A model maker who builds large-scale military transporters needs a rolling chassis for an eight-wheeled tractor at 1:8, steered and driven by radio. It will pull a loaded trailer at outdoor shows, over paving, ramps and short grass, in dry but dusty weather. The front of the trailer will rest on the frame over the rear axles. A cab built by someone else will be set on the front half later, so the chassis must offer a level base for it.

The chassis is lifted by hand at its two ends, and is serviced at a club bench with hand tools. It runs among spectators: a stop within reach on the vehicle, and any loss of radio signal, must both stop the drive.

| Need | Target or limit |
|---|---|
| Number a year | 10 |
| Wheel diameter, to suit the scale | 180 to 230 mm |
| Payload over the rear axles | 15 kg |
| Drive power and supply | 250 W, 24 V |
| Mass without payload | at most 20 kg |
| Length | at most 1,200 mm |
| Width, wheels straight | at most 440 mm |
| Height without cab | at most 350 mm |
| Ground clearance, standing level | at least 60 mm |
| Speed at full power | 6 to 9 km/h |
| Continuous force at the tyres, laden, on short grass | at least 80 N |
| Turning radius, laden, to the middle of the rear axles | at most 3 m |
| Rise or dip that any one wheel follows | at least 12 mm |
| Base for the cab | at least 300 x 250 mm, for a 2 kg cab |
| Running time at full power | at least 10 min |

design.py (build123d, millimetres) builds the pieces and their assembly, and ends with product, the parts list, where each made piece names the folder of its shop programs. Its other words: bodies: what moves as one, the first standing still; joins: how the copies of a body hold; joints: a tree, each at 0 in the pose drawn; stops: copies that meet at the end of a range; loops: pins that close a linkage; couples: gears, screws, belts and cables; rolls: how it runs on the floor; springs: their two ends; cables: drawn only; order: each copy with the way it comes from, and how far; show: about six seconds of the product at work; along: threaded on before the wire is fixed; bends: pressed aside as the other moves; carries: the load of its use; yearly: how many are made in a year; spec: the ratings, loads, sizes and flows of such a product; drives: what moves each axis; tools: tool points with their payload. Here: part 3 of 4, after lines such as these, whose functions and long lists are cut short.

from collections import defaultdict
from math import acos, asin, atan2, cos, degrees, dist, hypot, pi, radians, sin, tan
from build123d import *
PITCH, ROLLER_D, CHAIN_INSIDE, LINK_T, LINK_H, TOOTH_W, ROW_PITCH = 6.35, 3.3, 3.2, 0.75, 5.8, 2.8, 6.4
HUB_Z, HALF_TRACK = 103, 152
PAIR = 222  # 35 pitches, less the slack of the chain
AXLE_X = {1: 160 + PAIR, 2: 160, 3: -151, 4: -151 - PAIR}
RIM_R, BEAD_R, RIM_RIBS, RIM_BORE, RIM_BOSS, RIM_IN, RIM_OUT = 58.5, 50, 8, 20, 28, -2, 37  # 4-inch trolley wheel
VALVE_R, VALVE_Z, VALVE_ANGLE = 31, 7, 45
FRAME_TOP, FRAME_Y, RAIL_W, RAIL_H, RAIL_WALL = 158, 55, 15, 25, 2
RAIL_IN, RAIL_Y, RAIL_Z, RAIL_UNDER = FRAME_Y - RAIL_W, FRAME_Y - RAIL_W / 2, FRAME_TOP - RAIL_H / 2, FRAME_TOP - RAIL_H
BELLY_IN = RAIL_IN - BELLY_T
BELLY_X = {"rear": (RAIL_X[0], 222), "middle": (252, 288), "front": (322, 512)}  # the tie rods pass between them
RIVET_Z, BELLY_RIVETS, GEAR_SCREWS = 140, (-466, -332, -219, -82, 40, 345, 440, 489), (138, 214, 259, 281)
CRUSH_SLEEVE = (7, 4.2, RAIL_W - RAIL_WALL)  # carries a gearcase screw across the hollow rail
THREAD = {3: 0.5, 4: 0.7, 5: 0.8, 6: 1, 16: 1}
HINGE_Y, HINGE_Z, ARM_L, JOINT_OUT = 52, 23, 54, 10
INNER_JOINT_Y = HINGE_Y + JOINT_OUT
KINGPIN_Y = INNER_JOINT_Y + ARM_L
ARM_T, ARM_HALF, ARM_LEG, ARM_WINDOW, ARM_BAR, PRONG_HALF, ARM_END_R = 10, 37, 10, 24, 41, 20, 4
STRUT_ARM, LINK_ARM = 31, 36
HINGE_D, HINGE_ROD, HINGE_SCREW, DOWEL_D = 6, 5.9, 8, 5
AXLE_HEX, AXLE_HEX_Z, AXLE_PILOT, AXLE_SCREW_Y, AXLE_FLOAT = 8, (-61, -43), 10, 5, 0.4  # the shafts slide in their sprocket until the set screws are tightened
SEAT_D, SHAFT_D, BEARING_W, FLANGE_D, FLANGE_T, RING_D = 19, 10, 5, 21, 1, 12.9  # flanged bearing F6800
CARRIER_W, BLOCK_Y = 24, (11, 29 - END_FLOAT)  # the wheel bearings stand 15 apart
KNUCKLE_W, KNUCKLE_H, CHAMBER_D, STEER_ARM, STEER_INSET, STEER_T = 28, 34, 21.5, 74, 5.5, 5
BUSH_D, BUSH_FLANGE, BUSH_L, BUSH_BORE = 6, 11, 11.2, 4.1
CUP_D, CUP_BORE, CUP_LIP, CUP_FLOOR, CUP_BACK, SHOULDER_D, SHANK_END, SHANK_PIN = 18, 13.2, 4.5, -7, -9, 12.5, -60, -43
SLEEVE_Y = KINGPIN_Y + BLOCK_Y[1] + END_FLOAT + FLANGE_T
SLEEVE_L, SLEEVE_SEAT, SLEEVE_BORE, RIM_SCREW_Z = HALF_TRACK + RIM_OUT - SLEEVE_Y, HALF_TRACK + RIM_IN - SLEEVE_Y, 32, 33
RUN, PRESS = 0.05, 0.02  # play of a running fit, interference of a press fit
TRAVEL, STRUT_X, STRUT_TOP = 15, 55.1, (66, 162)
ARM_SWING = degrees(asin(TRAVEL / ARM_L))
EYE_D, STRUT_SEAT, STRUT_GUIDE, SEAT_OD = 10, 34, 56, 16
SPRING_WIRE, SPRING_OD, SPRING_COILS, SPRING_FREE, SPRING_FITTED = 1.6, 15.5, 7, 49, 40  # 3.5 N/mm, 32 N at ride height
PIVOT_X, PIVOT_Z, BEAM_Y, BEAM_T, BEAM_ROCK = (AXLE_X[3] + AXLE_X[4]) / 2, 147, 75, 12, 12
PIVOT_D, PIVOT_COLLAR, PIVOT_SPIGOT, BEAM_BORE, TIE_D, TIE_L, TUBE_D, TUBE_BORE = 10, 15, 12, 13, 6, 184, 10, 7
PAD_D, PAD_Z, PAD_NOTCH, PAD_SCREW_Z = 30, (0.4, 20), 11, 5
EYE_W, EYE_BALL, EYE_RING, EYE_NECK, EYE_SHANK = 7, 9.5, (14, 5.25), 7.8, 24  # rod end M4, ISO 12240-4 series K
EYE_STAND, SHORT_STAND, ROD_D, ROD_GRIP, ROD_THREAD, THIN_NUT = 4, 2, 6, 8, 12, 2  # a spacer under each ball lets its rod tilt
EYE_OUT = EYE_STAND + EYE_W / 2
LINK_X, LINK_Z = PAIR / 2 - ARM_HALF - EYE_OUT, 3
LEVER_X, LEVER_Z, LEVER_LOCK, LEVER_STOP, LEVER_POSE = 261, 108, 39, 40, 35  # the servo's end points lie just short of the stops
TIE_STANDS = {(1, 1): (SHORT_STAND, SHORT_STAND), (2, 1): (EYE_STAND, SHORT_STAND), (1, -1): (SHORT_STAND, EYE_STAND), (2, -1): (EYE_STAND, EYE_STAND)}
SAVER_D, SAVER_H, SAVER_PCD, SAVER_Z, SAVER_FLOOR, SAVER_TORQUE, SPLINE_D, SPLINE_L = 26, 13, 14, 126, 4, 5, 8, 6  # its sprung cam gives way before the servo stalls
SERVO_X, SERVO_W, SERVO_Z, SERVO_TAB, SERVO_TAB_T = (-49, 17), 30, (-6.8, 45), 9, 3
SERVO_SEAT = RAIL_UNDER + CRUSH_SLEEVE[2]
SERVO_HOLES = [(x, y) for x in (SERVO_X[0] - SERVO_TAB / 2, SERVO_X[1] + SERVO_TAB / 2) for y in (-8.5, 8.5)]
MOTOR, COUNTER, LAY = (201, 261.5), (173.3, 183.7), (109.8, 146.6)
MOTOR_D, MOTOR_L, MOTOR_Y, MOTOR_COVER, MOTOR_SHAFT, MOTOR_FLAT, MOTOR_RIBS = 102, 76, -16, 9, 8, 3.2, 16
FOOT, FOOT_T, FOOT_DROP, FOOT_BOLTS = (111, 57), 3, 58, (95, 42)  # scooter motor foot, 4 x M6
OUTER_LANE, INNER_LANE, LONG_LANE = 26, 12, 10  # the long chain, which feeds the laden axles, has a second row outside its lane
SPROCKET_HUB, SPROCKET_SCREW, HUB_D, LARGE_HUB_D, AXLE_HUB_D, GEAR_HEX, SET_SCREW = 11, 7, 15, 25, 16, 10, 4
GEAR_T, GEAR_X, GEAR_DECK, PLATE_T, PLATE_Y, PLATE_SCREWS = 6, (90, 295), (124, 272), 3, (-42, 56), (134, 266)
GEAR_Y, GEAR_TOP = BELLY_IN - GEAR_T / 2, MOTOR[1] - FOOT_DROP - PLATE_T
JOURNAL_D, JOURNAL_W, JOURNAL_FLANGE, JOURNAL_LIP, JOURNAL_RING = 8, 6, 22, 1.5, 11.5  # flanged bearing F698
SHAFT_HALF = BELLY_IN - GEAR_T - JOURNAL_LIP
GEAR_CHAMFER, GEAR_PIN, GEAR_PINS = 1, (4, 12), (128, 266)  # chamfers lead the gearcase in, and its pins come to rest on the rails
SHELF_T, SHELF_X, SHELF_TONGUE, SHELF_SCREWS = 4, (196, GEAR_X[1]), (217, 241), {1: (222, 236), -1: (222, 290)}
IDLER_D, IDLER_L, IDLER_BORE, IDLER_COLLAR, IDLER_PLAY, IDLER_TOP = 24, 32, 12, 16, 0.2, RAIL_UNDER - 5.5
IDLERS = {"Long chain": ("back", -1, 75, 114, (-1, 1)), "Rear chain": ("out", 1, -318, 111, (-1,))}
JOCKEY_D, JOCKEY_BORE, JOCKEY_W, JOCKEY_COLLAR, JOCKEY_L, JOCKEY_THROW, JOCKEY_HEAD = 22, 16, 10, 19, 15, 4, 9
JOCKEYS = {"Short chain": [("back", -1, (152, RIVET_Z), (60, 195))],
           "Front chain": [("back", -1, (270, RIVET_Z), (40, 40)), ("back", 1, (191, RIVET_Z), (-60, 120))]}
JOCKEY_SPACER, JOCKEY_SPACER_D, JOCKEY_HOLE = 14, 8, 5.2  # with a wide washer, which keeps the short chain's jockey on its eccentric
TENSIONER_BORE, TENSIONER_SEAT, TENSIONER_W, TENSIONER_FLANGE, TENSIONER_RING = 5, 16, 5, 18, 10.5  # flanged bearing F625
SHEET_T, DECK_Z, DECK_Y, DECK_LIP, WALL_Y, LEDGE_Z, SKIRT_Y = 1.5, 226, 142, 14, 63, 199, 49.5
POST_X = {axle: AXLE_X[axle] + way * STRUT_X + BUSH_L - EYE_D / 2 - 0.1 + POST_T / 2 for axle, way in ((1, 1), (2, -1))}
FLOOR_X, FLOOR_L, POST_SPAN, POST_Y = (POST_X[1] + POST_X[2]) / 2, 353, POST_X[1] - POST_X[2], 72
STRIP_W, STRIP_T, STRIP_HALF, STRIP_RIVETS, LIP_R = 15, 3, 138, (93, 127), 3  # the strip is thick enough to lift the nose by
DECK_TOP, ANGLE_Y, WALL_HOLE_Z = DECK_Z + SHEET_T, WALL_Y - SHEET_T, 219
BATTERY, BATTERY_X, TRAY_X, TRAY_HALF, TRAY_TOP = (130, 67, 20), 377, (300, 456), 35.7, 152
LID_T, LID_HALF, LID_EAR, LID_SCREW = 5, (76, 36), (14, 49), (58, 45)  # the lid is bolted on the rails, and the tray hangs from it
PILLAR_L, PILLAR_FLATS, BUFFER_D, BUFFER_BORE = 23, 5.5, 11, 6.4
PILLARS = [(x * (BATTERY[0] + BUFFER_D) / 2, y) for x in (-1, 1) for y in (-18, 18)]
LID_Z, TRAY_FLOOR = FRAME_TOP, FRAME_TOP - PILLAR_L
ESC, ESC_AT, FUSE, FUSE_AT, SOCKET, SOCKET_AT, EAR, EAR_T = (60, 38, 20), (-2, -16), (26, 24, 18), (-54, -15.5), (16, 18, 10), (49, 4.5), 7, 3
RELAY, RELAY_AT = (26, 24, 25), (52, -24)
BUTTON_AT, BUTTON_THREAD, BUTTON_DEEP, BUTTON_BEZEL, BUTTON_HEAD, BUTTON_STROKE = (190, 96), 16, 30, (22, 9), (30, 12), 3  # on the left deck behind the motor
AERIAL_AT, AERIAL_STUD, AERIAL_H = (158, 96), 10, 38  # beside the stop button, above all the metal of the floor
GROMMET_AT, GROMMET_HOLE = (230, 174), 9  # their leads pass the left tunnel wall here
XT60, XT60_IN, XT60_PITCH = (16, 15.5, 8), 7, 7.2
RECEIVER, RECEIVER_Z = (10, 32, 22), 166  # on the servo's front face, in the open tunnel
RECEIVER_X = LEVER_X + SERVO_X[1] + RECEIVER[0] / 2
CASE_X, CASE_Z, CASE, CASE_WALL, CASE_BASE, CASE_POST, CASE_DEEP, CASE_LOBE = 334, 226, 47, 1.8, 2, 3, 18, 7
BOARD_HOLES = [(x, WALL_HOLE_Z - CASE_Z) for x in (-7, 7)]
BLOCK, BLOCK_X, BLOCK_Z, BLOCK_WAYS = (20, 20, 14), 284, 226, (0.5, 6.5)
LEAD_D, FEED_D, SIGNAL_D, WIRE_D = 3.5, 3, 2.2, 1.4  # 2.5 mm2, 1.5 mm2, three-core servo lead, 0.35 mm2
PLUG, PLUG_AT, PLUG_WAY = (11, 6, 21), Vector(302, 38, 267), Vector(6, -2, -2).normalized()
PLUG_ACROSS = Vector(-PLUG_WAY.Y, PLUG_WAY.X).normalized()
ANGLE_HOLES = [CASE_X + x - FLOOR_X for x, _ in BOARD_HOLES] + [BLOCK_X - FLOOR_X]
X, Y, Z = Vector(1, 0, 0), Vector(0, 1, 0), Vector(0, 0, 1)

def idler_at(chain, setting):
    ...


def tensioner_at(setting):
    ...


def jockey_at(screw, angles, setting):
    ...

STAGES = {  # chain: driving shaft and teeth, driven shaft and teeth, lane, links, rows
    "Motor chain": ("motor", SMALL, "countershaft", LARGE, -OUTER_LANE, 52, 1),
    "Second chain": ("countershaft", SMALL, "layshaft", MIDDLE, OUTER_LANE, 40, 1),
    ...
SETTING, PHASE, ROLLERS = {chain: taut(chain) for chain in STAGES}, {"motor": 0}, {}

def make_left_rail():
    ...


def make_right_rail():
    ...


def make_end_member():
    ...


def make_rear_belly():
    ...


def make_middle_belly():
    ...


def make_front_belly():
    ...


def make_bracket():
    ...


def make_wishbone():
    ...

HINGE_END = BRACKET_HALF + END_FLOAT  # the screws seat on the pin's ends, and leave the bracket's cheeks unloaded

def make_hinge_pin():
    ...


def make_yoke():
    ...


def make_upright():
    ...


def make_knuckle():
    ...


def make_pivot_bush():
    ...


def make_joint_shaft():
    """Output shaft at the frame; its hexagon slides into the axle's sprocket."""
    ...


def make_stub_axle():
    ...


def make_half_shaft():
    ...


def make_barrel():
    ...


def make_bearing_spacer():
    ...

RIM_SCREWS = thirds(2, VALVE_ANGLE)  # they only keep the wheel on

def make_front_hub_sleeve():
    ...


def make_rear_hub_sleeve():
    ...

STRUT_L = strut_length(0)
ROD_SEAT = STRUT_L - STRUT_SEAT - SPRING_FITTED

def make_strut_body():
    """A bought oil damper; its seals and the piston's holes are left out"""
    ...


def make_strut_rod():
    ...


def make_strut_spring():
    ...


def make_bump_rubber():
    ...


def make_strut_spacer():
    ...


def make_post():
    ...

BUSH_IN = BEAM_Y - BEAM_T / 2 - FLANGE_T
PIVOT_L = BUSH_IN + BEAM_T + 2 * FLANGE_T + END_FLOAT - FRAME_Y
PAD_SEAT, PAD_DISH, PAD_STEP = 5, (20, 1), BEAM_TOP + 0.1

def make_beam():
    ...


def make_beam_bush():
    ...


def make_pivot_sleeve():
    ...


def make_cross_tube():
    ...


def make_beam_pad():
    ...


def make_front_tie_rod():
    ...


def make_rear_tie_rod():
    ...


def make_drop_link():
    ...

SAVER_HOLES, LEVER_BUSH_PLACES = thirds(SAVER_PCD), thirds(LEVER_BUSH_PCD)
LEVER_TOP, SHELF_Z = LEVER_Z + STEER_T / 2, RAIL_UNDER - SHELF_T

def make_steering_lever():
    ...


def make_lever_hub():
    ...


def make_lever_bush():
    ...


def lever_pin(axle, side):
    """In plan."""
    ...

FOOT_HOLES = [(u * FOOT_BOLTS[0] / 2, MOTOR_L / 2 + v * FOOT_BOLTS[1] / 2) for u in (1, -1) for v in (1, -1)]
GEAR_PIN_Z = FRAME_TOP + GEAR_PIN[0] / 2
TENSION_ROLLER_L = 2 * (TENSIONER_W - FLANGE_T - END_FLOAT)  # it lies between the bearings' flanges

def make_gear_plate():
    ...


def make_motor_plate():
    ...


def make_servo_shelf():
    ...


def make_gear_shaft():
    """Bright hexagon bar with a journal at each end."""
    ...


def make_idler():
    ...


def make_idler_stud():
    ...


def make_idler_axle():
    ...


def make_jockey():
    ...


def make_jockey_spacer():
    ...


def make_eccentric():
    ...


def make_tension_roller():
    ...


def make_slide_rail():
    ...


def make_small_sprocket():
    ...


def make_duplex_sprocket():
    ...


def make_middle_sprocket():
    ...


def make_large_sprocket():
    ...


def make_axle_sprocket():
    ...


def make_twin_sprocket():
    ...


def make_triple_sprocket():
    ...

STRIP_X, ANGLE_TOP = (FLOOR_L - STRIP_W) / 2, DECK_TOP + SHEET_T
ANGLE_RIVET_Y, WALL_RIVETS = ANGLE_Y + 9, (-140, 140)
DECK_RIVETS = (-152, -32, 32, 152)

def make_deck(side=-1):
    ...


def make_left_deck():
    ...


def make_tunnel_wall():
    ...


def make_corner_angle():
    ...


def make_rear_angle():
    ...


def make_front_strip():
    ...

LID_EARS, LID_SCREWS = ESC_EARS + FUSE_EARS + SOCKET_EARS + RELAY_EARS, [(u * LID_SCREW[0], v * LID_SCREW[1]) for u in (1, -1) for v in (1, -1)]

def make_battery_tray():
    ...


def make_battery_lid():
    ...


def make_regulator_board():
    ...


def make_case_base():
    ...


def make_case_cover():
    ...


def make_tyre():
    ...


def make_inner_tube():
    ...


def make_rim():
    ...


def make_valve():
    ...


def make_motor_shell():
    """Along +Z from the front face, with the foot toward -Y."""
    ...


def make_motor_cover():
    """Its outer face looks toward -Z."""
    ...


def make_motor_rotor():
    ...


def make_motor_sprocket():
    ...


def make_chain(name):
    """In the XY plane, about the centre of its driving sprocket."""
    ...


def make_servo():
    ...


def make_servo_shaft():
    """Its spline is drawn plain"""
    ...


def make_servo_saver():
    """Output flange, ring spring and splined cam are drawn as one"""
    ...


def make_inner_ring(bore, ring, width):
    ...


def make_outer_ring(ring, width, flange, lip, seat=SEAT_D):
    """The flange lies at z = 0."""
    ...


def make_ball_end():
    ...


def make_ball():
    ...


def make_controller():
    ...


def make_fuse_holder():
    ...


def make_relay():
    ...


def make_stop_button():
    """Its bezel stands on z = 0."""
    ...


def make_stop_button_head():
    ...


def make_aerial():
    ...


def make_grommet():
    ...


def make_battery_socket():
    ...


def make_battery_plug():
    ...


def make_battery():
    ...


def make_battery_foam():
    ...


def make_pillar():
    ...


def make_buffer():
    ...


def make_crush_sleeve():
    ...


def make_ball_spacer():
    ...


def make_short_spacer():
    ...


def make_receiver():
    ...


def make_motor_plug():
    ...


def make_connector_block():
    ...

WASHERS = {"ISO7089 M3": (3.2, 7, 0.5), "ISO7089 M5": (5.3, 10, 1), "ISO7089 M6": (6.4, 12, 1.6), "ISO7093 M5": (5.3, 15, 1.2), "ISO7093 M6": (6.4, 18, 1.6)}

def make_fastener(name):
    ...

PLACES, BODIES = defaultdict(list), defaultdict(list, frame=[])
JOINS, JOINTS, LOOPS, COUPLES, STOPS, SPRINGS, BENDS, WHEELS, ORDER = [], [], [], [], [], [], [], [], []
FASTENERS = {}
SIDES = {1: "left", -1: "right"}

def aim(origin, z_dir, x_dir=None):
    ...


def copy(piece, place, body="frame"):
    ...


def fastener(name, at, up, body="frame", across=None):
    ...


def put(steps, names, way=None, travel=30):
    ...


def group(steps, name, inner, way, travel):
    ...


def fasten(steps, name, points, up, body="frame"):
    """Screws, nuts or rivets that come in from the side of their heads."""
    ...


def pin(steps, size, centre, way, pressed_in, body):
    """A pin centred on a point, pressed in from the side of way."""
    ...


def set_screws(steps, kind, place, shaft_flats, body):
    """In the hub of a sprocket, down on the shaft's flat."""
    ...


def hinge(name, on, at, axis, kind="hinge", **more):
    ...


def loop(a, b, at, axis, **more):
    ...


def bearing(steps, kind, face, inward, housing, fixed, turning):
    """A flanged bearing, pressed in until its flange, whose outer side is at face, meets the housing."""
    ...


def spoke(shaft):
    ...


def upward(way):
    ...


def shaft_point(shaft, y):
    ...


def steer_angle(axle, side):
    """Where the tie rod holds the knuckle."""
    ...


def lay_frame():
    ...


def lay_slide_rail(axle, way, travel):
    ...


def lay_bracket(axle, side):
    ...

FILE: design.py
def lay_carrier(axle, side):
    """Hub carrier, drive shaft and wishbones of one corner, built on the bench and slid into the bracket."""
    tag, out, x, steps = f"{axle} {SIDES[side]}", Y * side, AXLE_X[axle], []
    inner, outer = (Vector(x, side * y, HUB_Z) for y in (INNER_JOINT_Y, KINGPIN_Y))
    wheel, holder = f"wheel {tag}", f"knuckle {tag}" if axle < 3 else f"carrier {tag}"
    steer = steer_angle(axle, side) if axle < 3 else 0
    axis, cross = out.rotate(Axis.Z, steer), spoke(f"axle {axle}")
    barrel = out.cross(cross)
    tilted = barrel.cross(axis).normalized()
    across = X if axle in (1, 3) else -X  # the strut's side; the drop link takes the other
    pivots = {f"{name} arm {tag}": Vector(x, side * HINGE_Y, HUB_Z + z) for name, z in (("lower", -HINGE_Z), ("upper", HINGE_Z))}
    for name, pivot in pivots.items():
        hinge(name, "frame", pivot, X * side)
    if axle < 3:
        JOINTS[-2].update(range=[-round(ARM_SWING, 1), round(ARM_SWING, 1)])
    hinge(f"carrier {tag}", f"lower arm {tag}", outer - out * JOINT_OUT - Z * HINGE_Z, X * side)
    loop(f"upper arm {tag}", f"carrier {tag}", outer - out * JOINT_OUT + Z * HINGE_Z, X)
    hub = []
    if axle < 3:
        arm = (X if axle == 2 else -X).rotate(Axis.Z, steer)
        block = copy("Knuckle", aim(outer, arm.cross(axis), arm), holder)
        hinge(holder, f"carrier {tag}", outer, Z)
    else:
        block = carrier = copy("Upright", aim(outer, Z, X * side), holder)
    hinge(wheel, holder, outer, Y.rotate(Axis.Z, steer))
    put(hub, block)
    bearing(hub, "Axle", outer + axis * (BLOCK_Y[0] - FLANGE_T), axis, block, holder, wheel)
    put(hub, copy("Bearing spacer", aim(outer + axis * (BLOCK_Y[0] - FLANGE_T + BEARING_W), axis), wheel), axis)
    bearing(hub, "Axle", outer + axis * (SLEEVE_Y - KINGPIN_Y), -axis, block, holder, wheel)

    def universal(bench, piece, name, centre, shank, way, body):
        """Barrel, cup and pin on one ball of the half shaft."""
        held = copy("Barrel", aim(centre, barrel, way), f"{name} cross {tag}")
        put(bench, held, barrel, 20)
        put(bench, copy(piece, aim(centre, -shank, way), body), shank, 20)
        pin(bench, "ISO8734 3x18", centre, way, held, f"{name} cross {tag}")

    shaft = []
    put(shaft, copy("Half shaft", aim((inner + outer) / 2, out, cross), f"half shaft {tag}"))
    universal(shaft, "Stub axle", "outer", outer, axis, tilted, wheel)
    group(hub, f"stub axle {tag}", shaft, -axis, 70)
    sleeve = copy("Front hub sleeve" if axle < 3 else "Rear hub sleeve", aim(outer + axis * (SLEEVE_Y - KINGPIN_Y), axis, tilted), wheel)
    put(hub, sleeve, axis, 50)
    face = outer + axis * (SLEEVE_Y + SLEEVE_L - KINGPIN_Y)
    if axle < 3:
        fasten(hub, "ISO7093 M5", [face], axis, wheel)
        fasten(hub, "ISO4762 M5x20", [face + axis * WASHERS["ISO7093 M5"][2]], axis, wheel)
    else:
        fasten(hub, "ISO10642 M5x20", [face], axis, wheel)
    pin(hub, "ISO8752 3x18", outer - axis * SHANK_PIN, tilted, sleeve, wheel)
    if axle < 3:
        carrier = copy("Yoke", aim(outer, Z, X * side), f"carrier {tag}")
        put(steps, carrier)
        if axle == 1:  # its inner wheel turns furthest
            STOPS.append({"joint": "steering", "at": -side * LEVER_STOP - LEVER_POSE, "between": [block, carrier]})
        for way in (Z, -Z):
            put(steps, copy("Pivot bush", aim(outer + way * (KNUCKLE_H / 2), way), holder), -way, BUSH_L + 1)
        group(steps, f"knuckle {tag}", hub, out, 70)
        for way in (Z, -Z):
            fasten(steps, "ISO7380 M4x18", [outer + way * (KNUCKLE_H / 2 + BUSH_L)], way, holder)
    else:
        steps += hub
    universal(steps, "Joint shaft", "inner", inner, -out, cross, f"axle {axle}")
    for (name, pivot), way in zip(pivots.items(), (-Z, Z)):
        put(steps, copy("Wishbone", aim(pivot, across.cross(out), across), name), way)
        pin(steps, f"ISO2338 {DOWEL_D}x{2 * PRONG_HALF}", pivot + out * ARM_L, across, carrier, f"carrier {tag}")
    group(ORDER, f"corner {tag}", steps, out, 130)
    for pivot in pivots.values():
        put(ORDER, copy("Hinge pin", aim(pivot, X)), across, 2 * HINGE_END)
        for way in (X, -X):
            fasten(ORDER, f"ISO7380 M4x{HINGE_SCREW}", [pivot + way * HINGE_END], way)
    hinge(f"inner cross {tag}", f"axle {axle}", inner, cross)
    hinge(f"half shaft {tag}", f"inner cross {tag}", inner, barrel)
    hinge(f"outer cross {tag}", f"half shaft {tag}", outer, barrel)
    for way in (tilted, -tilted):  # the pin bears in both walls of the cup
        loop(f"outer cross {tag}", wheel, outer + way * ((CUP_D + CUP_BORE) / 4), tilted)
    return outer + axis * (HALF_TRACK - KINGPIN_Y), axis, tilted, wheel


def lay_strut(axle, side):
    tag, way, steps = f"{axle} {SIDES[side]}", 1 if axle == 1 else -1, []
    x = AXLE_X[axle] + way * STRUT_X
    top, foot = Vector(x, side * STRUT_TOP[0], STRUT_TOP[1]), Vector(x, side * (HINGE_Y + STRUT_ARM), HUB_Z - HINGE_Z)
    down, body, rod, arm = (foot - top).normalized(), f"strut {tag}", f"strut rod {tag}", f"lower arm {tag}"
    tube, spring, plunger = copy("Strut body", aim(top, down, X), body), copy("Strut spring", aim(top + down * STRUT_SEAT, down), body), copy("Strut rod", aim(foot, -down, X), rod)
    rubber = copy("Bump rubber", aim(foot - down * (ROD_SEAT + 3), -down), rod)
    put(steps, (tube, spring, plunger, rubber))
    back = (BUSH_L + FLANGE_T) / 2
    put(steps, copy("Pivot bush", aim(top + X * back, -X)), X)
    put(steps, copy("Pivot bush", aim(foot - X * (way * back), X * way), arm), X * -way)
    group(ORDER, body, steps, Y * side, 30)
    fasten(ORDER, "ISO7380 M4x20", [top + X * (back - BUSH_L)], -X)
    put(ORDER, copy("Strut spacer", aim(foot + X * (way * (ARM_HALF - STRUT_X)), X * way), arm), -Z)
    fasten(ORDER, "ISO7380 M4x30", [foot + X * (way * (BUSH_L - back))], X * way, arm)
    hinge(body, "frame", top, X)
    hinge(rod, body, top, down, "slide")
    loop(rod, arm, foot, X)
    STOPS.extend({"joint": arm, "at": s * round(ARM_SWING, 1), "between": [plunger, tube]} for s in (1, -1))
    BENDS.append([rubber, tube])
    SPRINGS.append({"copy": spring, "from": [body, tuple(top + down * STRUT_SEAT)], "to": [rod, tuple(top + down * (STRUT_SEAT + SPRING_FITTED))]})


def ball_end(centre, toward, bolt, rod_body, ball_body):
    along = (toward - centre).normalized()
    return copy("Ball end", aim(centre, bolt - along * bolt.dot(along), along), rod_body), copy("Ball", aim(centre, bolt), ball_body)


def screw_ball(steps, centre, up, beyond, body, aside, stand=EYE_STAND, travel=12):
    """The spacer, slid in from aside, and the screw, which reaches so far beyond it."""
    put(steps, copy("Ball spacer" if stand == EYE_STAND else "Short spacer", aim(centre - up * (EYE_W / 2 + stand), up), body), aside, travel)
    fasten(steps, f"ISO7380 M4x{EYE_W + stand + beyond}", [centre + up * (EYE_W / 2)], up, body)


def lay_rod(piece, body, ends):
    """A rod with its locknuts and ball ends, screwed together; ends: centre, bolt axis and body of each ball."""
    (a, bolt_a, on_a), (b, bolt_b, on_b) = ends
    steps, along = [], (b - a).normalized()
    put(steps, copy(piece, aim((a + b) / 2, along), body))
    for centre, other, bolt, on, way in ((a, b, bolt_a, on_a, -along), (b, a, bolt_b, on_b, along)):
        put(steps, fastener("ISO4035 M4", centre - way * (EYE_SHANK + THIN_NUT), way, body, bolt.cross(way)), way, ROD_THREAD)
        put(steps, ball_end(centre, other, bolt, body, on), way, ROD_GRIP + 2)
    return steps


def lay_beams():
    pivot = lambda y: Vector(PIVOT_X, y, PIVOT_Z)
    end = FRAME_Y + PIVOT_L + WASHERS["ISO7093 M6"][2]
    put(ORDER, copy("Cross tube", aim(pivot(0), Y)), Z)
    fasten(ORDER, f"ROD M{TIE_D}x{TIE_L}", [pivot(TIE_L / 2)], Y)
    for side, word in SIDES.items():
        out, body, steps = Y * side, f"beam {word}", []
        put(ORDER, copy("Pivot sleeve", aim(pivot(side * FRAME_Y), out)), out, 45)
        beam = copy("Beam", aim(pivot(side * BEAM_Y + BEAM_T / 2), -Y, X), body)
        put(steps, beam)
        JOINS.append([copy("Beam bush", aim(pivot(side * BUSH_IN), out), body), beam, "press"])
        put(steps, JOINS[-1][0], -out)
        for axle, way in ((3, 1), (4, -1)):
            centre = pivot(side * BEAM_Y) + X * (way * PAIR / 2)
            pad = copy("Beam pad", aim(centre, Z, X * way), body)
            put(steps, pad, X * way)
            fasten(steps, "ISO4762 M4x25", [centre + X * (way * PAD_SEAT) + Z * PAD_SCREW_Z], X * way, body)
            STOPS.append({"joint": body, "at": way * BEAM_ROCK, "between": [pad, BODIES[f"upper arm {axle} {word}"][0]]})
        group(ORDER, body, steps, out, 30)
        fasten(ORDER, "ISO7093 M6", [pivot(side * (FRAME_Y + PIVOT_L))], out)
        fasten(ORDER, "ISO10511 M6", [pivot(side * end)], out)
        hinge(body, "frame", pivot(side * BEAM_Y), Y, range=[-BEAM_ROCK, BEAM_ROCK])
        for axle, way in ((3, 1), (4, -1)):
            link, arm = f"drop link {axle} {word}", f"lower arm {axle} {word}"
            top = pivot(side * (BEAM_Y + BEAM_T / 2 + EYE_OUT)) + Vector(way * LINK_X, 0, LINK_Z)
            foot = Vector(top.X, side * (HINGE_Y + LINK_ARM), HUB_Z - HINGE_Z)
            group(ORDER, link, lay_rod("Drop link", link, ((top, out, body), (foot, X * -way, arm))), out, 30)
            screw_ball(ORDER, top, out, 7, body, Z)
            screw_ball(ORDER, foot, X * -way, 7, arm, -Z)
            hinge(link, body, top, (foot - top).normalized(), "ball")
            loop(link, arm, foot, X, type="ball")


def tie_rod_ends(axle, side):
    """The right rods lie above the lever and the steering arms, the left rods below."""
    lifts, way = [Z * (-side * (STEER_T / 2 + stand + EYE_W / 2)) for stand in TIE_STANDS[axle, side]], 1 if axle == 2 else -1
    tip = Vector(way * STEER_ARM, -side * STEER_INSET).rotate(Axis.Z, steer_angle(axle, side))
    return lever_pin(axle, side) + Z * LEVER_Z + lifts[0], Vector(AXLE_X[axle], side * KINGPIN_Y, HUB_Z) + tip + lifts[1]


def on_lever(z):
    return Pos(LEVER_X, 0, z) * Rot(0, 0, LEVER_POSE)


def screw_gearcase(part):
    """Through the rails and one part of the belly."""
    for s in SIDES:
        places = [(x, s * FRAME_Y, RIVET_Z) for x in GEAR_SCREWS if BELLY_X[part][0] < x < BELLY_X[part][1]]
        put(ORDER, [copy("Crush sleeve", aim(p, Y * -s)) for p in places], Y * s, RAIL_W)
        fasten(ORDER, "ISO7380 M4x22", places, Y * s)

def lay_gearcase():
    steps, wheels = [], {}
    sets = {"countershaft": (("large", -OUTER_LANE, 1), ("small", OUTER_LANE, -1)), "layshaft": (("small", INNER_LANE, -1), ("duplex", -LONG_LANE, -1), ("middle", OUTER_LANE, -1))}

    def gear_plate(side):
        plate, bench = copy("Gear plate", aim((0, side * GEAR_Y + GEAR_T / 2, 0), -Y, X)), []
        put(bench, plate)
        for shaft in sets:
            bearing(bench, "Shaft", shaft_point(shaft, side * SHAFT_HALF), Y * side, plate, "frame", shaft)
        for x in GEAR_PINS:
            pin(bench, "ISO2338 {}x{}".format(*GEAR_PIN), Vector(x, side * BELLY_IN, GEAR_PIN_Z), Y * side, plate, "frame")
        return bench

    steps += gear_plate(1)
    for shaft, sprockets in sets.items():
        bench = []
        put(bench, copy("Gear shaft", aim(shaft_point(shaft, 0), Y, Y.cross(spoke(shaft))), shaft))
        for kind, lane, hub in sprockets:
            place = aim(shaft_point(shaft, lane), Y * hub, spoke(shaft))
            wheels[shaft, lane] = copy(f"{kind.title()} sprocket", place, shaft)
            put(bench, wheels[shaft, lane], Y * (1 if lane > 0 else -1), 45)
            set_screws(bench, kind, place, GEAR_HEX, shaft)
        group(steps, shaft, bench, -Y, 20)
        hinge(shaft, "frame", shaft_point(shaft, 0), Y)
    group(steps, "right gear plate", gear_plate(-1), -Y, 20)
    put(steps, copy("Servo shelf", Pos(0, 0, SHELF_Z)), -Z)
    fasten(steps, "ISO7380 M3x12", [(x, s * GEAR_Y, SHELF_Z) for s, row in SHELF_SCREWS.items() for x in row], -Z)
    put(steps, copy("Lever bush", Pos(LEVER_X, 0, SHELF_Z)), -Z)
    fasten(steps, "ISO7380 M3x8", [p + Vector(LEVER_X, 0, RAIL_UNDER) for p in LEVER_BUSH_PLACES], Z)
    put(steps, copy("Lever hub", on_lever(LEVER_TOP), "steering"), Z)
    under = Vector(LEVER_X, 0, LEVER_TOP - STEER_T)
    put(steps, copy("Steering lever", on_lever(under.Z), "steering"), -Z)
    fasten(steps, "ISO7380 M4x8", [under], -Z, "steering")
    hinge("steering", "frame", (LEVER_X, 0, LEVER_Z), Z, range=[-LEVER_STOP - LEVER_POSE, LEVER_STOP - LEVER_POSE])
    group(ORDER, "gearcase", steps, Z, 140)
    screw_gearcase("rear")
    return wheels


def lay_servo():
    steps, places = [], [Vector(LEVER_X + x, y, RAIL_UNDER) for x, y in SERVO_HOLES]
    put(steps, (copy("Servo", Pos(LEVER_X, 0, SERVO_SEAT)), copy("Servo shaft", on_lever(SAVER_Z + SAVER_H - SPLINE_L), "steering")))
    put(steps, copy("Servo saver", on_lever(SAVER_Z), "steering"), -Z)
    fasten(steps, "ISO7380 M4x10", [(LEVER_X, 0, SAVER_Z + SAVER_FLOOR)], -Z, "steering")
    put(ORDER, [copy("Crush sleeve", Pos(p)) for p in places], Z, 80)
    group(ORDER, "servo", steps, Z, 80)
    fasten(ORDER, "ISO4762 M3x25", [(on_lever(LEVER_TOP - STEER_T) * Pos(p)).position for p in SAVER_HOLES], -Z, "steering")
    fasten(ORDER, "ISO7380 M4x20", [p + Z * (CRUSH_SLEEVE[2] + SERVO_TAB_T) for p in places], Z)


def lay_tie_rods():
    for axle, piece, way in ((1, "Front tie rod", X), (2, "Rear tie rod", -X)):
        for side, word in SIDES.items():
            (a, b), body, knuckle, up = tie_rod_ends(axle, side), f"tie rod {axle} {word}", f"knuckle {axle} {word}", Z * -side
            at_lever, at_knuckle = TIE_STANDS[axle, side]
            steps = lay_rod(piece, body, ((a, up, "steering"), (b, up, knuckle)))
            group(ORDER, body, steps, (b - a).normalized(), 130)
            aside, travel = ((X - Y).normalized(), 60) if (axle, side) == (2, -1) else (way, 12)  # one spacer lies under the shelf
            screw_ball(ORDER, a, up, STEER_T, "steering", aside, at_lever, travel)
            screw_ball(ORDER, b, up, STEER_T + 6, knuckle, -way, at_knuckle)
            fasten(ORDER, "ISO10511 M4", [b - up * (EYE_W / 2 + at_knuckle + STEER_T)], -up, knuckle)
            hinge(body, "steering", a, (b - a).normalized(), "ball")
            loop(body, knuckle, b, Z, type="ball")


def lay_chain(name, wheels):
    driver, _, driven, _, lane, *_ = STAGES[name]
    chain = copy(name, aim(shaft_point(driver, lane), -Y, X))
    ORDER.append({"put": [chain], "in_place": "wound"})  # laid on open and closed with a clip link
    follows, leads = (driver, driven) if name in list(STAGES)[:3] else (driven, driver)  # angles count from the third axle
    COUPLES.append({"follows": follows, "drive": leads, "between": [wheels[follows, lane], wheels[leads, lane]], "belt": chain})


def lay_idlers():
    for chain, (*_, sides) in IDLERS.items():
        (x, z), steps = idler_at(chain, SETTING[chain]), []
        put(steps, copy("Idler axle" if len(sides) == 2 else "Idler stud", aim((x, -BELLY_IN, z), Y)))
        put(steps, copy("Idler", aim((x, IDLER_PLAY - BELLY_IN, z), Y)), -Y, IDLER_L + 2)
        group(ORDER, f"{chain.lower()} idler", steps, Z, 70)
        for side in sides:
            fasten(ORDER, "ISO7089 M5", [(x, side * RAIL_IN, z)], Y * side)
            fasten(ORDER, "ISO7380 M5x12", [(x, side * (RAIL_IN + WASHERS["ISO7089 M5"][2]), z)], Y * side)


def lay_jockeys():
    for chain, jockeys in JOCKEYS.items():
        for k, (_, _, (x, z), angles) in enumerate(jockeys, 1):
            (u, v), steps = jockey_at((x, z), angles, SETTING[chain]), []
            spaced = STAGES[chain][4] == INNER_LANE
            face = BELLY_IN - GEAR_T - (JOCKEY_SPACER + WASHERS["ISO7093 M5"][2]) * spaced
            put(steps, copy("Eccentric", aim((u, face, v), -Y, (x - u, 0, z - v))))
            put(steps, copy("Jockey", aim((u, face - IDLER_PLAY, v), -Y)), Y, JOCKEY_L)
            if spaced:
                fasten(steps, "ISO7093 M5", [(x, face, z)], Y)
                put(steps, copy("Jockey spacer", aim((x, BELLY_IN - GEAR_T, z), -Y)), Y, 5)
            group(ORDER, f"{chain.lower()} jockey {k}", steps, (Z + X / 10).normalized() if x > COUNTER[0] else Z, 70)
            fasten(ORDER, f"ISO4762 M5x{35 if spaced else 20}", [(x, RAIL_IN + RAIL_WALL, z)], Y)


def lay_tensioner():
    """Its bolt clamps both inner rings to the gear plate."""
    (x, z), steps, washer = tensioner_at(SETTING["Second chain"]), [], WASHERS["ISO7089 M5"][2]
    on_bolt, middle = lambda y: Vector(x, y, z), BELLY_IN - GEAR_T - washer - TENSIONER_W
    roller = copy("Tension roller", aim(on_bolt(middle - TENSION_ROLLER_L / 2), Y))
    put(steps, roller)
    for side in SIDES:
        bearing(steps, "Roller", on_bolt(middle + side * TENSIONER_W), Y * -side, roller, "frame", "frame")
    fasten(steps, "ISO7089 M5", [on_bolt(middle + TENSIONER_W)], Y)
    group(ORDER, "second chain tensioner", steps, Z, 70)
    fasten(ORDER, "ISO7089 M5", [on_bolt(BELLY_IN)], Y)
    fasten(ORDER, "ISO4762 M5x25", [on_bolt(BELLY_IN + washer)], Y)
    fasten(ORDER, "ISO10511 M5", [on_bolt(middle - TENSIONER_W)], -Y)


def lay_battery():
    steps = []
    on_tray, on_lid = (lambda x, y, z=0, base=base: (BATTERY_X + x, y, base + z) for base in (TRAY_FLOOR, LID_Z + LID_T))
    put(steps, copy("Battery tray", Pos()))
    put(steps, [copy("Pillar", Pos(on_tray(*p))) for p in PILLARS], Z)
    fasten(steps, "ISO7380 M3x8", [on_tray(*p, -SHEET_T) for p in PILLARS], -Z)
    put(steps, [copy("Buffer", Pos(on_tray(*p))) for p in PILLARS], Z)
    put(steps, copy("Battery", Pos(on_tray(0, 0))), Z)
    put(steps, copy("Battery foam", Pos(on_tray(0, 0, BATTERY[2]))), Z)
    put(steps, copy("Battery lid", Pos(BATTERY_X, 0, LID_Z)), Z)
    JOINS.append(["Battery foam-1", "Battery lid-1", "glue"])  # stuck under the lid before that goes on
    fasten(steps, "ISO7380 M3x12", [on_lid(*p) for p in PILLARS], Z)
    put(steps, [copy(piece, Pos(on_lid(*at))) for piece, at in (("Controller", ESC_AT), ("Fuse holder", FUSE_AT), ("Battery socket", SOCKET_AT), ("Relay", RELAY_AT))], Z)
    fasten(steps, "ISO7380 M3x8", [on_lid(*p, EAR_T) for p in LID_EARS], Z)
    group(ORDER, "battery box", steps, Z, 40)
    fasten(ORDER, "ISO7380 M3x35", [on_lid(*p) for p in LID_SCREWS], Z)
    fasten(ORDER, "ISO10511 M3", [(BATTERY_X + x, y, RAIL_UNDER) for x, y in LID_SCREWS], -Z)
    put(ORDER, copy("Receiver", Pos(RECEIVER_X, 0, RECEIVER_Z)), X, 10)
    JOINS.append(["Receiver-1", "Servo-1", "glue"])  # double-sided tape


def lay_floor():
    steps, rivet = [], f"RIVET 3x{2 * SHEET_T:g}"
    put(steps, copy("Front strip", aim((FLOOR_X + STRIP_X, 0, DECK_TOP), Z, -X)))
    for side, word in SIDES.items():
        wing, place = [], aim((FLOOR_X, 0, 0), Z, X * side)
        put(wing, copy("Corner angle", place))
        put(wing, copy("Left deck" if side == 1 else "Deck", place), -Z)
        fasten(wing, rivet, [(FLOOR_X + x, side * ANGLE_RIVET_Y, ANGLE_TOP) for x in DECK_RIVETS], Z)
        put(wing, copy("Tunnel wall", place), -Z)
        fasten(wing, rivet, [(FLOOR_X + x, side * ANGLE_Y, WALL_HOLE_Z) for x in WALL_RIVETS], Y * -side)
        if side == 1:
            on_wall = lambda x, z, out=0: aim((x, ANGLE_Y - out, z), -Y, X)
            put(wing, [copy("Case base", on_wall(CASE_X, CASE_Z)), copy("Connector block", on_wall(BLOCK_X, BLOCK_Z))], -Y)
            put(wing, copy("Regulator board", on_wall(CASE_X, CASE_Z, CASE_BASE + CASE_POST)), -Y)
            put(wing, copy("Case cover", on_wall(CASE_X, CASE_Z, CASE_BASE)), -Y)
            fasten(wing, "ISO7380 M3x30", [(CASE_X + x, ANGLE_Y - CASE_BASE - CASE_DEEP - CASE_WALL, WALL_HOLE_Z) for x, _ in BOARD_HOLES], -Y)
            fasten(wing, "ISO7380 M3x12", [(BLOCK_X, ANGLE_Y - 4, WALL_HOLE_Z)], -Y)
            fasten(wing, "ISO10511 M3", [(FLOOR_X + x, WALL_Y + SHEET_T, WALL_HOLE_Z) for x in ANGLE_HOLES], Y)
            put(wing, copy("Grommet", aim((GROMMET_AT[0], SKIRT_Y, GROMMET_AT[1]), Y)), Y, 6)
            button = copy("Stop button", Pos(*BUTTON_AT, DECK_TOP)), copy("Stop button head", Pos(*BUTTON_AT, DECK_TOP), "stop button")
            put(wing, [*button, copy("Aerial", Pos(*AERIAL_AT, DECK_TOP))], Z, BUTTON_DEEP + 2)
            put(wing, [fastener(f"ISO4035 M{BUTTON_THREAD}x1", (*BUTTON_AT, DECK_Z), -Z), fastener("ISO10511 M6", (*AERIAL_AT, DECK_Z), -Z)], -Z, BUTTON_DEEP)
            hinge("stop button", "frame", (*BUTTON_AT, DECK_TOP), Z, "slide", range=[-BUTTON_STROKE, 0], holds_by=list(button))
        group(steps, f"{word} wing", wing, -Z, 40)
    put(steps, copy("Rear angle", Pos(FLOOR_X - STRIP_X, 0, DECK_TOP)), Z)
    for way, t in ((1, STRIP_T), (-1, SHEET_T)):
        fasten(steps, f"RIVET 3x{SHEET_T + t:g}", [(FLOOR_X + way * STRIP_X, s * y, DECK_TOP + t) for s in SIDES for y in STRIP_RIVETS], Z)
    group(ORDER, "floor", steps, Z, 100)
    fasten(ORDER, "ISO7380 M4x10", [(x, s * POST_Y, DECK_TOP + t) for x, t in zip(POST_X.values(), (STRIP_T, SHEET_T)) for s in SIDES], Z)


def lay_motor():
    steps, front = [], aim(shaft_point("motor", MOTOR_Y), Y, -X)
    put(steps, copy("Motor plate", Pos(0, 0, GEAR_TOP)))
    nut_at = shaft_point("motor", -OUTER_LANE - TOOTH_W / 2)
    put(steps, [copy("Motor shell", front), copy("Motor cover", front), copy("Motor cover", aim(shaft_point("motor", MOTOR_Y + MOTOR_L), -Y, X)),
                copy("Motor rotor", aim(front.position, Y, spoke("motor")), "motor"), copy("Motor sprocket", aim(shaft_point("motor", -OUTER_LANE), Y, spoke("motor")), "motor")], Z)
    fasten(steps, "ISO10511 M6", [nut_at], -Y, "motor")
    under = [Vector(MOTOR[0] + x, MOTOR_Y + y, GEAR_TOP) for x, y in FOOT_HOLES]
    fasten(steps, "ISO7089 M6", under, -Z)
    fasten(steps, "ISO4762 M6x12", [p - Z * WASHERS["ISO7089 M6"][2] for p in under], -Z)
    group(ORDER, "motor", steps, Z, 80)
    slots = [Vector(x, s * GEAR_Y, GEAR_TOP + PLATE_T) for x in PLATE_SCREWS for s in SIDES]
    fasten(ORDER, "ISO7089 M3", slots, Z)
    fasten(ORDER, "ISO7380 M3x10", [p + Z * WASHERS["ISO7089 M3"][2] for p in slots], Z)
    hinge("motor", "frame", shaft_point("motor", 0), Y)
    put(ORDER, copy("Motor plug", aim(PLUG_AT - PLUG_WAY * (PLUG[2] / 2), PLUG_WAY, PLUG_ACROSS)), Z)  # both halves, carried by their leads


def lay_wheel(centre, axis, across, body):
    place = aim(centre, axis, across)
    valve = place * Rot(0, 0, VALVE_ANGLE) * Pos(VALVE_R, 0, VALVE_Z)
    parts = [copy("Tyre", place, body), copy("Rim", place, body), copy("Inner tube", place, body), copy("Valve", valve, body)]
    put(ORDER, parts, axis, 70)
    for way in (Plane(place).from_local_coords(p) - centre for p in RIM_SCREWS):
        fasten(ORDER, "ISO7380 M3x10", [centre + axis * RIM_SCREW_Z + way * (RIM_BOSS / 2)], way, body)
    WHEELS.append([body, parts[0]])


def lay_out():
    lay_frame()
    lay_slide_rail(3, Z, 10)
    wheels, hubs = {}, []
    for axle in AXLE_X:
        for side in SIDES:
            lay_bracket(axle, side)
    for axle, kind in zip(AXLE_X, ("axle", "twin", "triple", "axle")):
        shaft, side = f"axle {axle}", 1 if axle < 3 else -1
        place = aim(shaft_point(shaft, side * OUTER_LANE), Y * -side, upward(spoke(shaft)))
        sprocket = copy(f"{kind.title()} sprocket", place, shaft)
        wheels.update({(shaft, side * lane): sprocket for lane in (OUTER_LANE, INNER_LANE, LONG_LANE)})
        put(ORDER, sprocket, Z, 90)
        hinge(shaft, "frame", shaft_point(shaft, 0), Y)
        hubs += [lay_carrier(axle, side) for side in SIDES]
        set_screws(ORDER, kind, place, AXLE_HEX - RUN, shaft)
    for axle in (1, 2):
        for side in SIDES:
            lay_strut(axle, side)
    lay_beams()
    lay_idlers()
    wheels.update(lay_gearcase())
    wheels["motor", -OUTER_LANE] = "Motor sprocket-1"
    lay_tie_rods()
    lay_servo()
    put(ORDER, copy("Middle belly", Pos()), -Z, 80)
    screw_gearcase("middle")
    lay_slide_rail(2, X, 360)
    lay_jockeys()
    lay_tensioner()
    for name in list(STAGES)[1:]:
        lay_chain(name, wheels)
    lay_battery()
    lay_floor()
    lay_motor()
    lay_chain("Motor chain", wheels)
    for hub in hubs:
        lay_wheel(*hub)
    put(ORDER, copy("Battery plug", Pos(BATTERY_X + SOCKET_AT[0] + SOCKET[0] / 2, SOCKET_AT[1], LID_Z + LID_T + SOCKET[2] / 2)), X, XT60_IN + 3)
    JOINS.append(["Battery plug-1", "Battery socket-1", "press"])  # held by its contacts and pulled out by hand


def copies(piece, shape):
    return [place * shape for place in PLACES[piece]]


def fasteners(piece):
    return copies(piece, make_fastener(FASTENERS[piece]))


lay_out()

if __name__ == "__main__":
    assembly = Compound(children=[
        *copies("Rear belly", make_rear_belly()),  # Rear belly
        *copies("Left rail", make_left_rail()),  # Left rail
        *copies("Right rail", make_right_rail()),  # Right rail
        *copies("End member", make_end_member()),  # End member
        *copies("Front belly", make_front_belly()),  # Front belly
        *copies("Post", make_post()),  # Post
        *copies("Slide rail", make_slide_rail()),  # Slide rail
        *copies("Bracket", make_bracket()),  # Bracket
        *copies("Axle bearing outer", make_outer_ring(RING_D, BEARING_W, FLANGE_D, FLANGE_T)),  # Axle bearing outer
        *copies("Axle bearing inner", make_inner_ring(SHAFT_D, RING_D, BEARING_W)),  # Axle bearing inner
        *copies("Axle sprocket", make_axle_sprocket()),  # Axle sprocket
        *copies("Knuckle", make_knuckle()),  # Knuckle
        *copies("Bearing spacer", make_bearing_spacer()),  # Bearing spacer
        *copies("Half shaft", make_half_shaft()),  # Half shaft
        *copies("Barrel", make_barrel()),  # Barrel
        *copies("Joint shaft", make_joint_shaft()),  # Joint shaft
        *copies("Stub axle", make_stub_axle()),  # Stub axle
        *copies("Front hub sleeve", make_front_hub_sleeve()),  # Front hub sleeve
        *copies("Yoke", make_yoke()),  # Yoke
        *copies("Pivot bush", make_pivot_bush()),  # Pivot bush
        *copies("Wishbone", make_wishbone()),  # Wishbone
        *copies("Hinge pin", make_hinge_pin()),  # Hinge pin
        *copies("Twin sprocket", make_twin_sprocket()),  # Twin sprocket
        *copies("Triple sprocket", make_triple_sprocket()),  # Triple sprocket
        *copies("Upright", make_upright()),  # Upright
        *copies("Rear hub sleeve", make_rear_hub_sleeve()),  # Rear hub sleeve
        *copies("Strut body", make_strut_body()),  # Strut body
        *copies("Strut spring", make_strut_spring()),  # Strut spring
        *copies("Strut rod", make_strut_rod()),  # Strut rod
        *copies("Bump rubber", make_bump_rubber()),  # Bump rubber
        *copies("Strut spacer", make_strut_spacer()),  # Strut spacer
        *copies("Cross tube", make_cross_tube()),  # Cross tube
        *copies("Pivot sleeve", make_pivot_sleeve()),  # Pivot sleeve
        *copies("Beam", make_beam()),  # Beam
        *copies("Beam bush", make_beam_bush()),  # Beam bush
        *copies("Beam pad", make_beam_pad()),  # Beam pad
        *copies("Drop link", make_drop_link()),  # Drop link
        *copies("Ball end", make_ball_end()),  # Ball end
        *copies("Ball", make_ball()),  # Ball
        *copies("Ball spacer", make_ball_spacer()),  # Ball spacer
        *copies("Idler axle", make_idler_axle()),  # Idler axle
        *copies("Idler", make_idler()),  # Idler
        *copies("Idler stud", make_idler_stud()),  # Idler stud
        *copies("Gear plate", make_gear_plate()),  # Gear plate
        *copies("Shaft bearing outer", make_outer_ring(JOURNAL_RING, JOURNAL_W, JOURNAL_FLANGE, JOURNAL_LIP)),  # Shaft bearing outer
        *copies("Shaft bearing inner", make_inner_ring(JOURNAL_D, JOURNAL_RING, JOURNAL_W)),  # Shaft bearing inner
        *copies("Gear shaft", make_gear_shaft()),  # Gear shaft
        *copies("Large sprocket", make_large_sprocket()),  # Large sprocket
        *copies("Small sprocket", make_small_sprocket()),  # Small sprocket
        *copies("Duplex sprocket", make_duplex_sprocket()),  # Duplex sprocket
        *copies("Middle sprocket", make_middle_sprocket()),  # Middle sprocket
        *copies("Servo shelf", make_servo_shelf()),  # Servo shelf
        *copies("Lever bush", make_lever_bush()),  # Lever bush
        *copies("Servo", make_servo()),  # Servo
        *copies("Servo shaft", make_servo_shaft()),  # Servo shaft
        *copies("Servo saver", make_servo_saver()),  # Servo saver
        *copies("Steering lever", make_steering_lever()),  # Steering lever
        *copies("Lever hub", make_lever_hub()),  # Lever hub
        *copies("Middle belly", make_middle_belly()),  # Middle belly
        *copies("Crush sleeve", make_crush_sleeve()),  # Crush sleeve
        *copies("Front tie rod", make_front_tie_rod()),  # Front tie rod
        *copies("Short spacer", make_short_spacer()),  # Short spacer
        *copies("Rear tie rod", make_rear_tie_rod()),  # Rear tie rod
        *copies("Eccentric", make_eccentric()),  # Eccentric
        *copies("Jockey", make_jockey()),  # Jockey
        *copies("Jockey spacer", make_jockey_spacer()),  # Jockey spacer
        *copies("Tension roller", make_tension_roller()),  # Tension roller
        *copies("Roller bearing outer", make_outer_ring(TENSIONER_RING, TENSIONER_W, TENSIONER_FLANGE, FLANGE_T, TENSIONER_SEAT)),  # Roller bearing outer
        *copies("Roller bearing inner", make_inner_ring(TENSIONER_BORE, TENSIONER_RING, TENSIONER_W)),  # Roller bearing inner
        *copies("Second chain", make_chain("Second chain")),  # Second chain
        *copies("Long chain", make_chain("Long chain")),  # Long chain
        *copies("Short chain", make_chain("Short chain")),  # Short chain
        *copies("Rear chain", make_chain("Rear chain")),  # Rear chain
        *copies("Front chain", make_chain("Front chain")),  # Front chain
        *copies("Battery tray", make_battery_tray()),  # Battery tray
        *copies("Pillar", make_pillar()),  # Pillar
        *copies("Buffer", make_buffer()),  # Buffer
        *copies("Battery", make_battery()),  # Battery
        *copies("Battery foam", make_battery_foam()),  # Battery foam
        *copies("Battery lid", make_battery_lid()),  # Battery lid
        *copies("Controller", make_controller()),  # Controller
        *copies("Fuse holder", make_fuse_holder()),  # Fuse holder
        *copies("Battery socket", make_battery_socket()),  # Battery socket
        *copies("Relay", make_relay()),  # Relay
        *copies("Receiver", make_receiver()),  # Receiver
        *copies("Front strip", make_front_strip()),  # Front strip
        *copies("Corner angle", make_corner_angle()),  # Corner angle
        *copies("Deck", make_deck()),  # Deck
        *copies("Left deck", make_left_deck()),  # Left deck
        *copies("Tunnel wall", make_tunnel_wall()),  # Tunnel wall
        *copies("Case base", make_case_base()),  # Case base
        *copies("Connector block", make_connector_block()),  # Connector block
        *copies("Regulator board", make_regulator_board()),  # Regulator board
        *copies("Case cover", make_case_cover()),  # Case cover
        *copies("Grommet", make_grommet()),  # Grommet
        *copies("Stop button", make_stop_button()),  # Stop button
        *copies("Stop button head", make_stop_button_head()),  # Stop button head
        *copies("Aerial", make_aerial()),  # Aerial
        *copies("Rear angle", make_rear_angle()),  # Rear angle
        *copies("Motor plate", make_motor_plate()),  # Motor plate
        *copies("Motor shell", make_motor_shell()),  # Motor shell
        *copies("Motor cover", make_motor_cover()),  # Motor cover
        *copies("Motor rotor", make_motor_rotor()),  # Motor rotor
        *copies("Motor sprocket", make_motor_sprocket()),  # Motor sprocket
        *copies("Motor plug", make_motor_plug()),  # Motor plug
        *copies("Motor chain", make_chain("Motor chain")),  # Motor chain
        *copies("Tyre", make_tyre()),  # Tyre
        *copies("Rim", make_rim()),  # Rim
        *copies("Inner tube", make_inner_tube()),  # Inner tube
        *copies("Valve", make_valve()),  # Valve
        *copies("Battery plug", make_battery_plug()),  # Battery plug
        *fasteners("Button screw M3x8"),  # Button screw M3x8
        *fasteners("Button screw M3x10"),  # Button screw M3x10
        *fasteners("Button screw M3x12"),  # Button screw M3x12
        *fasteners("Button screw M3x30"),  # Button screw M3x30
        *fasteners("Button screw M3x35"),  # Button screw M3x35
        *fasteners("Button screw M4x8"),  # Button screw M4x8
        *fasteners("Button screw M4x10"),  # Button screw M4x10
        *fasteners("Button screw M4x12"),  # Button screw M4x12
        *fasteners("Button screw M4x14"),  # Button screw M4x14
        *fasteners("Button screw M4x16"),  # Button screw M4x16
        *fasteners("Button screw M4x18"),  # Button screw M4x18
        *fasteners("Button screw M4x20"),  # Button screw M4x20
        *fasteners("Button screw M4x22"),  # Button screw M4x22
        *fasteners("Button screw M4x30"),  # Button screw M4x30
        *fasteners("Button screw M5x12"),  # Button screw M5x12
        *fasteners("Cap screw M3x25"),  # Cap screw M3x25
        *fasteners("Cap screw M4x25"),  # Cap screw M4x25
        *fasteners("Cap screw M5x20"),  # Cap screw M5x20
        *fasteners("Cap screw M5x25"),  # Cap screw M5x25
        *fasteners("Cap screw M5x35"),  # Cap screw M5x35
        *fasteners("Cap screw M6x12"),  # Cap screw M6x12
        *fasteners("Dowel 4x12"),  # Dowel 4x12
        *fasteners("Dowel 5x40"),  # Dowel 5x40
        *fasteners("Joint pin 3x18"),  # Joint pin 3x18
        *fasteners("Locknut M3"),  # Locknut M3
        *fasteners("Locknut M4"),  # Locknut M4
        *fasteners("Locknut M5"),  # Locknut M5
        *fasteners("Locknut M6"),  # Locknut M6
        *fasteners("Rivet 3x3"),  # Rivet 3x3
        *fasteners("Rivet 3x4"),  # Rivet 3x4
        *fasteners("Rivet 3x4.5"),  # Rivet 3x4.5
        *fasteners("Rivet 3x5"),  # Rivet 3x5
        *fasteners("Rivet 4x10"),  # Rivet 4x10
        *fasteners("Set screw M3x4"),  # Set screw M3x4
        *fasteners("Spring pin 3x18"),  # Spring pin 3x18
        *fasteners("Sunk screw M5x20"),  # Sunk screw M5x20
        *fasteners("Thin nut M4"),  # Thin nut M4
        *fasteners("Thin nut M16x1"),  # Thin nut M16x1
        *fasteners("Threaded rod M6x184"),  # Threaded rod M6x184
        *fasteners("Washer M3"),  # Washer M3
        *fasteners("Washer M5"),  # Washer M5
        *fasteners("Washer M6"),  # Washer M6
        *fasteners("Wide washer M5"),  # Wide washer M5
        *fasteners("Wide washer M6"),  # Wide washer M6
    ])

MADE = {  # material and finish: the pieces
    ("aluminium 6063-T6", "#b4babb anodised aluminium"): ("Left rail", "Right rail", "Corner angle", "Rear angle", "Cross tube"),
    ("aluminium 5052-H32", "aluminium"): ("Rear belly", "Middle belly", "Front belly", "Deck", "Left deck", "Tunnel wall", "Battery tray"),
    ("aluminium 6061-T6", "aluminium"): ("End member", "Bracket", "Wishbone", "Yoke", "Upright", "Knuckle", "Bearing spacer", "Front hub sleeve", "Rear hub sleeve", "Strut spacer", "Post", "Beam",
                                         "Eccentric", "Gear plate", "Motor plate", "Servo shelf", "Idler stud", "Idler axle", "Front strip", "Battery lid"),
    ("brass C360", "brass"): ("Hinge pin", "Front tie rod", "Rear tie rod", "Drop link"),
    ("brass C260", "brass"): ("Steering lever",),
    ("phosphor bronze", "bronze"): ("Pivot bush", "Beam bush", "Lever bush"),
    ("alloy steel 42CrMo4", "blackened steel"): ("Joint shaft", "Stub axle", "Half shaft", "Jockey spacer"),
    ("hardened shaft steel", "steel"): ("Barrel",),
    ("steel C45", "steel"): ("Gear shaft", "Small sprocket", "Duplex sprocket", "Middle sprocket", "Large sprocket", "Axle sprocket", "Twin sprocket", "Triple sprocket"),
    ("stainless steel 303", "stainless steel"): ("Lever hub", "Pivot sleeve"),
    ("acetal (POM)", "#3a3f42 plastic"): ("Beam pad", "Idler", "Jockey", "Tension roller", "Slide rail"),
    ("PETG", "#55d6b8 plastic"): ("Case base", "Case cover"),
    ("FR4", "green"): ("Regulator board",),
}


def bought(name, finish, material, grams, **more):
    return {"bought": name, "finish": finish, "material": material, "grams": grams, **more}


def thread(d, start, end, male=False):
    return {"male": male, "d": d, "pitch": THREAD[d], "from": tuple(start), "to": tuple(end)}


WHEEL = "pneumatic trolley wheel 2.50-4 with plastic rim, 20 mm bore"
DC_MOTOR = "brushed DC scooter motor MY1016, 24 V 250 W 2750 rpm 14 A, with 11-tooth sprocket"
SERVO = "large-scale steel-geared servo 6 V 3.5 A, 6 N m stall, with splined shaft"
DAMPER = f"oil-filled coil-over shock absorber, {STRUT_L:.0f} mm between eyes, 17 mm stroke, with bump rubber and spring {SPRING_WIRE} x {SPRING_OD} x {SPRING_FREE}, {SPRING_COILS} active coils"
STOP_BUTTON = "latching mushroom emergency stop switch, 16 mm bush, normally closed, 30 V DC 3 A, twist to release"
BALL_END = "female rod end M4, ISO 12240-4 series K"
MAIN_PLUG = "keyed two-pole plug XT60 and its screw-down socket, 60 A, to isolate and charge the pack"
UNLISTED = {"ISO7093": ("wide washer", "stainless steel"), "ISO8734": ("hardened dowel pin", "steel"), "ISO8752": ("slotted spring pin", "blackened steel")}
BOUGHT = {
    "Tyre": bought(WHEEL, "#262826 rubber", "rubber", 400),
    "Rim": bought(WHEEL, "#1346b4 plastic", "PP", 150),
    "Inner tube": bought(WHEEL, "black rubber", "rubber", 70),
    "Valve": bought(WHEEL, "brass", "brass", 8),
    "Motor shell": bought(DC_MOTOR, "black paint", "steel", 1000, threads=[thread(6, (x, -FOOT_DROP, z), (x, FOOT_T + 4 - FOOT_DROP, z)) for x, z in FOOT_HOLES]),
    "Motor cover": bought(DC_MOTOR, "#d4d8d8 paint", "aluminium", 110),
    "Motor rotor": bought(DC_MOTOR, "steel", "steel", 760, threads=[thread(6, Z * (-OUTER_LANE - MOTOR_Y - 11), Z * (-OUTER_LANE - MOTOR_Y - TOOTH_W / 2), True)]),
    "Motor sprocket": bought(DC_MOTOR, "steel", "steel", 8),
    **{name: bought(f"{'duplex ' * (rows - 1)}roller chain size 25, {links * PITCH:.0f} mm long, {PITCH} mm pitch",
                    "blackened steel", "steel", round(0.85 * links * rows)) for name, (*_, links, rows) in STAGES.items()},
    "Strut body": bought(DAMPER, "aluminium", "aluminium", 13),
    "Strut rod": bought(DAMPER, "stainless steel", "stainless steel 303", 11),
    "Strut spring": bought(DAMPER, "steel", "spring steel", 6),
    "Bump rubber": bought(DAMPER, "black rubber", "rubber", 0.5),
    "Servo": bought(SERVO, "black plastic", "PA6-GF30", 185),
    "Servo shaft": bought(SERVO, "steel", "steel", 6, threads=[thread(4, (0, 0, 0), (0, 0, 9))]),
    "Servo saver": bought(f"ring-spring servo saver for large-scale servos, gives way at {SAVER_TORQUE} N m", "aluminium", "aluminium", 22, threads=[thread(3, p, p + Z * 6) for p in SAVER_HOLES]),
    "Axle bearing outer": bought("flanged ball bearing F6800-2RS 10x19x5", "steel", "steel", 4),
    "Axle bearing inner": bought("flanged ball bearing F6800-2RS 10x19x5", "steel", "steel", 2),
    "Shaft bearing outer": bought("flanged ball bearing F698-2RS 8x19x6", "steel", "steel", 6),
    "Shaft bearing inner": bought("flanged ball bearing F698-2RS 8x19x6", "steel", "steel", 2.5),
    "Roller bearing outer": bought("flanged ball bearing F625-2RS 5x16x5", "steel", "steel", 3.6),
    "Roller bearing inner": bought("flanged ball bearing F625-2RS 5x16x5", "steel", "steel", 1.6),

    "Ball end": bought(BALL_END, "zinc steel", "steel", 8, threads=[thread(4, X * EYE_SHANK, X * (EYE_SHANK - ROD_GRIP - 3))]),
    "Ball": bought(BALL_END, "steel", "steel", 3),
    "Crush sleeve": bought("spacer sleeve 7 x 4.2 x 13 for M4", "aluminium", "aluminium", 1),
    "Ball spacer": bought("spacer sleeve 7 x 4.2 x 4 for M4", "zinc steel", "steel", 0.8),
    "Short spacer": bought("spacer sleeve 7 x 4.2 x 2 for M4", "zinc steel", "steel", 0.4),
    "Pillar": bought("hexagon spacer M3 x 23, 5.5 across flats, tapped through", "brass", "brass", 4, threads=[thread(3, (0, 0, 0), (0, 0, PILLAR_L))]),
    "Battery": bought("lithium-ion battery pack 7S 25.2 V 3 Ah 30 A with protection board and thermistor", "#2a3550 plastic", "PVC", 380),
    "Battery foam": bought("self-adhesive foam pad 4 mm, squeezed to 3", "black foam", "foam", 3),
    "Buffer": bought("silicone hose 6 x 11 mm, cut to length", "black rubber", "silicone", 2),
    "Controller": bought("reversing brushed motor speed controller 24 V 50 A with brake, failsafe and current limit, set to 28 A", "black anodised aluminium", "aluminium", 90),
    "Fuse holder": bought("two-way mini blade fuse holder with a 30 A and a 3 A fuse", "black plastic", "PA6", 18),
    "Battery socket": bought(MAIN_PLUG, "yellow plastic", "PA6", 7),
    "Battery plug": bought(MAIN_PLUG, "yellow plastic", "PA6", 4),
    "Relay": bought("changeover power relay, contacts 30 V DC 60 A, coil 24 V 75 mA with diode", "black plastic", "PA6", 35),
    "Stop button": bought(STOP_BUTTON, "yellow plastic", "PA6", 14, threads=[thread(BUTTON_THREAD, (0, 0, 0), (0, 0, -14), True)]),
    "Stop button head": bought(STOP_BUTTON, "red plastic", "PA6", 6),
    "Receiver": bought("2.4 GHz radio receiver 6 V with failsafe and coaxial aerial lead", "#5c86ad plastic", "ABS", 8),
    "Aerial": bought("2.4 GHz stub aerial on an M6 bulkhead foot", "black plastic", "PA6", 4, threads=[thread(6, (0, 0, 0), (0, 0, -AERIAL_STUD), True)]),
    "Grommet": bought("rubber grommet for a 9 mm hole in 1.5 mm sheet", "black rubber", "rubber", 0.3),
    "Connector block": bought("two-pole screw terminal block 16 A", "white plastic", "PA6", 8),
    "Motor plug": bought("keyed two-pole line plug and socket XT30, 30 A, in shrink sleeve", "black plastic", "PA6", 3),
    **{piece: {"bought": name, "finish": "aluminium" if name.startswith("RIVET") else "stainless steel"} for piece, name in FASTENERS.items()},
    **{piece: {"bought": f"{words} {name}", "finish": finish, "material": "steel"} for piece, name in FASTENERS.items() for kind, (words, finish) in UNLISTED.items() if name.startswith(kind)},
}


def cable(d, colour, leave, *points, arrive):
    """A lead on the frame through points (x, y, z), each with its direction or else in line with its neighbours."""
    places = [Vector(p[:3]) for p in points]
    middle = [Vector(p[3]) if len(p) > 3 else (here - a).normalized() + (b - here).normalized() for p, a, here, b in zip(points[1:], places, places[1:], places[2:])]
    return {"d": d, "finish": f"{colour} plastic", "through": [["frame", tuple(p), tuple(way.normalized())] for p, way in zip(places, [leave, *middle, arrive])]}


def motor_leads(colour, side):
    off = PLUG_ACROSS * (side * 2)
    at = lambda *p: tuple(Vector(*p) + off)
    root = (MOTOR[0] + MOTOR_D / 2 * cos(radians(22)), MOTOR_Y + MOTOR_L - 14 + side * 2, MOTOR[1] + MOTOR_D / 2 * sin(radians(22)))
    return [cable(LEAD_D, colour, X, root, at(274, 45, 277), at(PLUG_AT - PLUG_WAY * (PLUG[2] / 2)), arrive=PLUG_WAY),
            cable(LEAD_D, colour, PLUG_WAY, at(PLUG_AT + PLUG_WAY * (PLUG[2] / 2)), at(338, 22, 255), (364 + 2 * side, 4 + 2 * side, 236), (364 + 2 * side, -10 + 2 * side, 211),
                  (366 + 2 * side, -25 + 2 * side, 199 + side), (382, -35 + 3 * side, 195 + side), (408, -30 + 3 * side, 197), (RELAY_X[0] + 12, RELAY_AT[1] + 5 * side, LID_TOP + RELAY[2]), arrive=Vector(1, 0, -1))]


def feed_lead(colour, side):
    x, y = BLOCK_X + side * (BLOCK[0] + 1) / 4, side * 1.7
    start = [(RELAY_X[0], RELAY_AT[1] - 9, LID_TOP + 19), (ESC_X[1] - 10, -42, LID_TOP + 17, -X), (FUSE_X[0] + 10, -40, LID_TOP + 14, -X)] if colour == "red" else [(ESC_X[0], -31, LID_TOP + 10), (FUSE_X[0], -31, LID_TOP + 10, -X)]
    return cable(FEED_D, colour, -X, *start, (292, -26 - 2 * y, 183), (282, -25 - y, 203), (269 - y, -20 - y, 219), (265 - y, 0, 233 + y), (x - 4, 30, 231), (x, BLOCK_FACE, BLOCK_Z + BLOCK_WAYS[0]), arrive=Y)
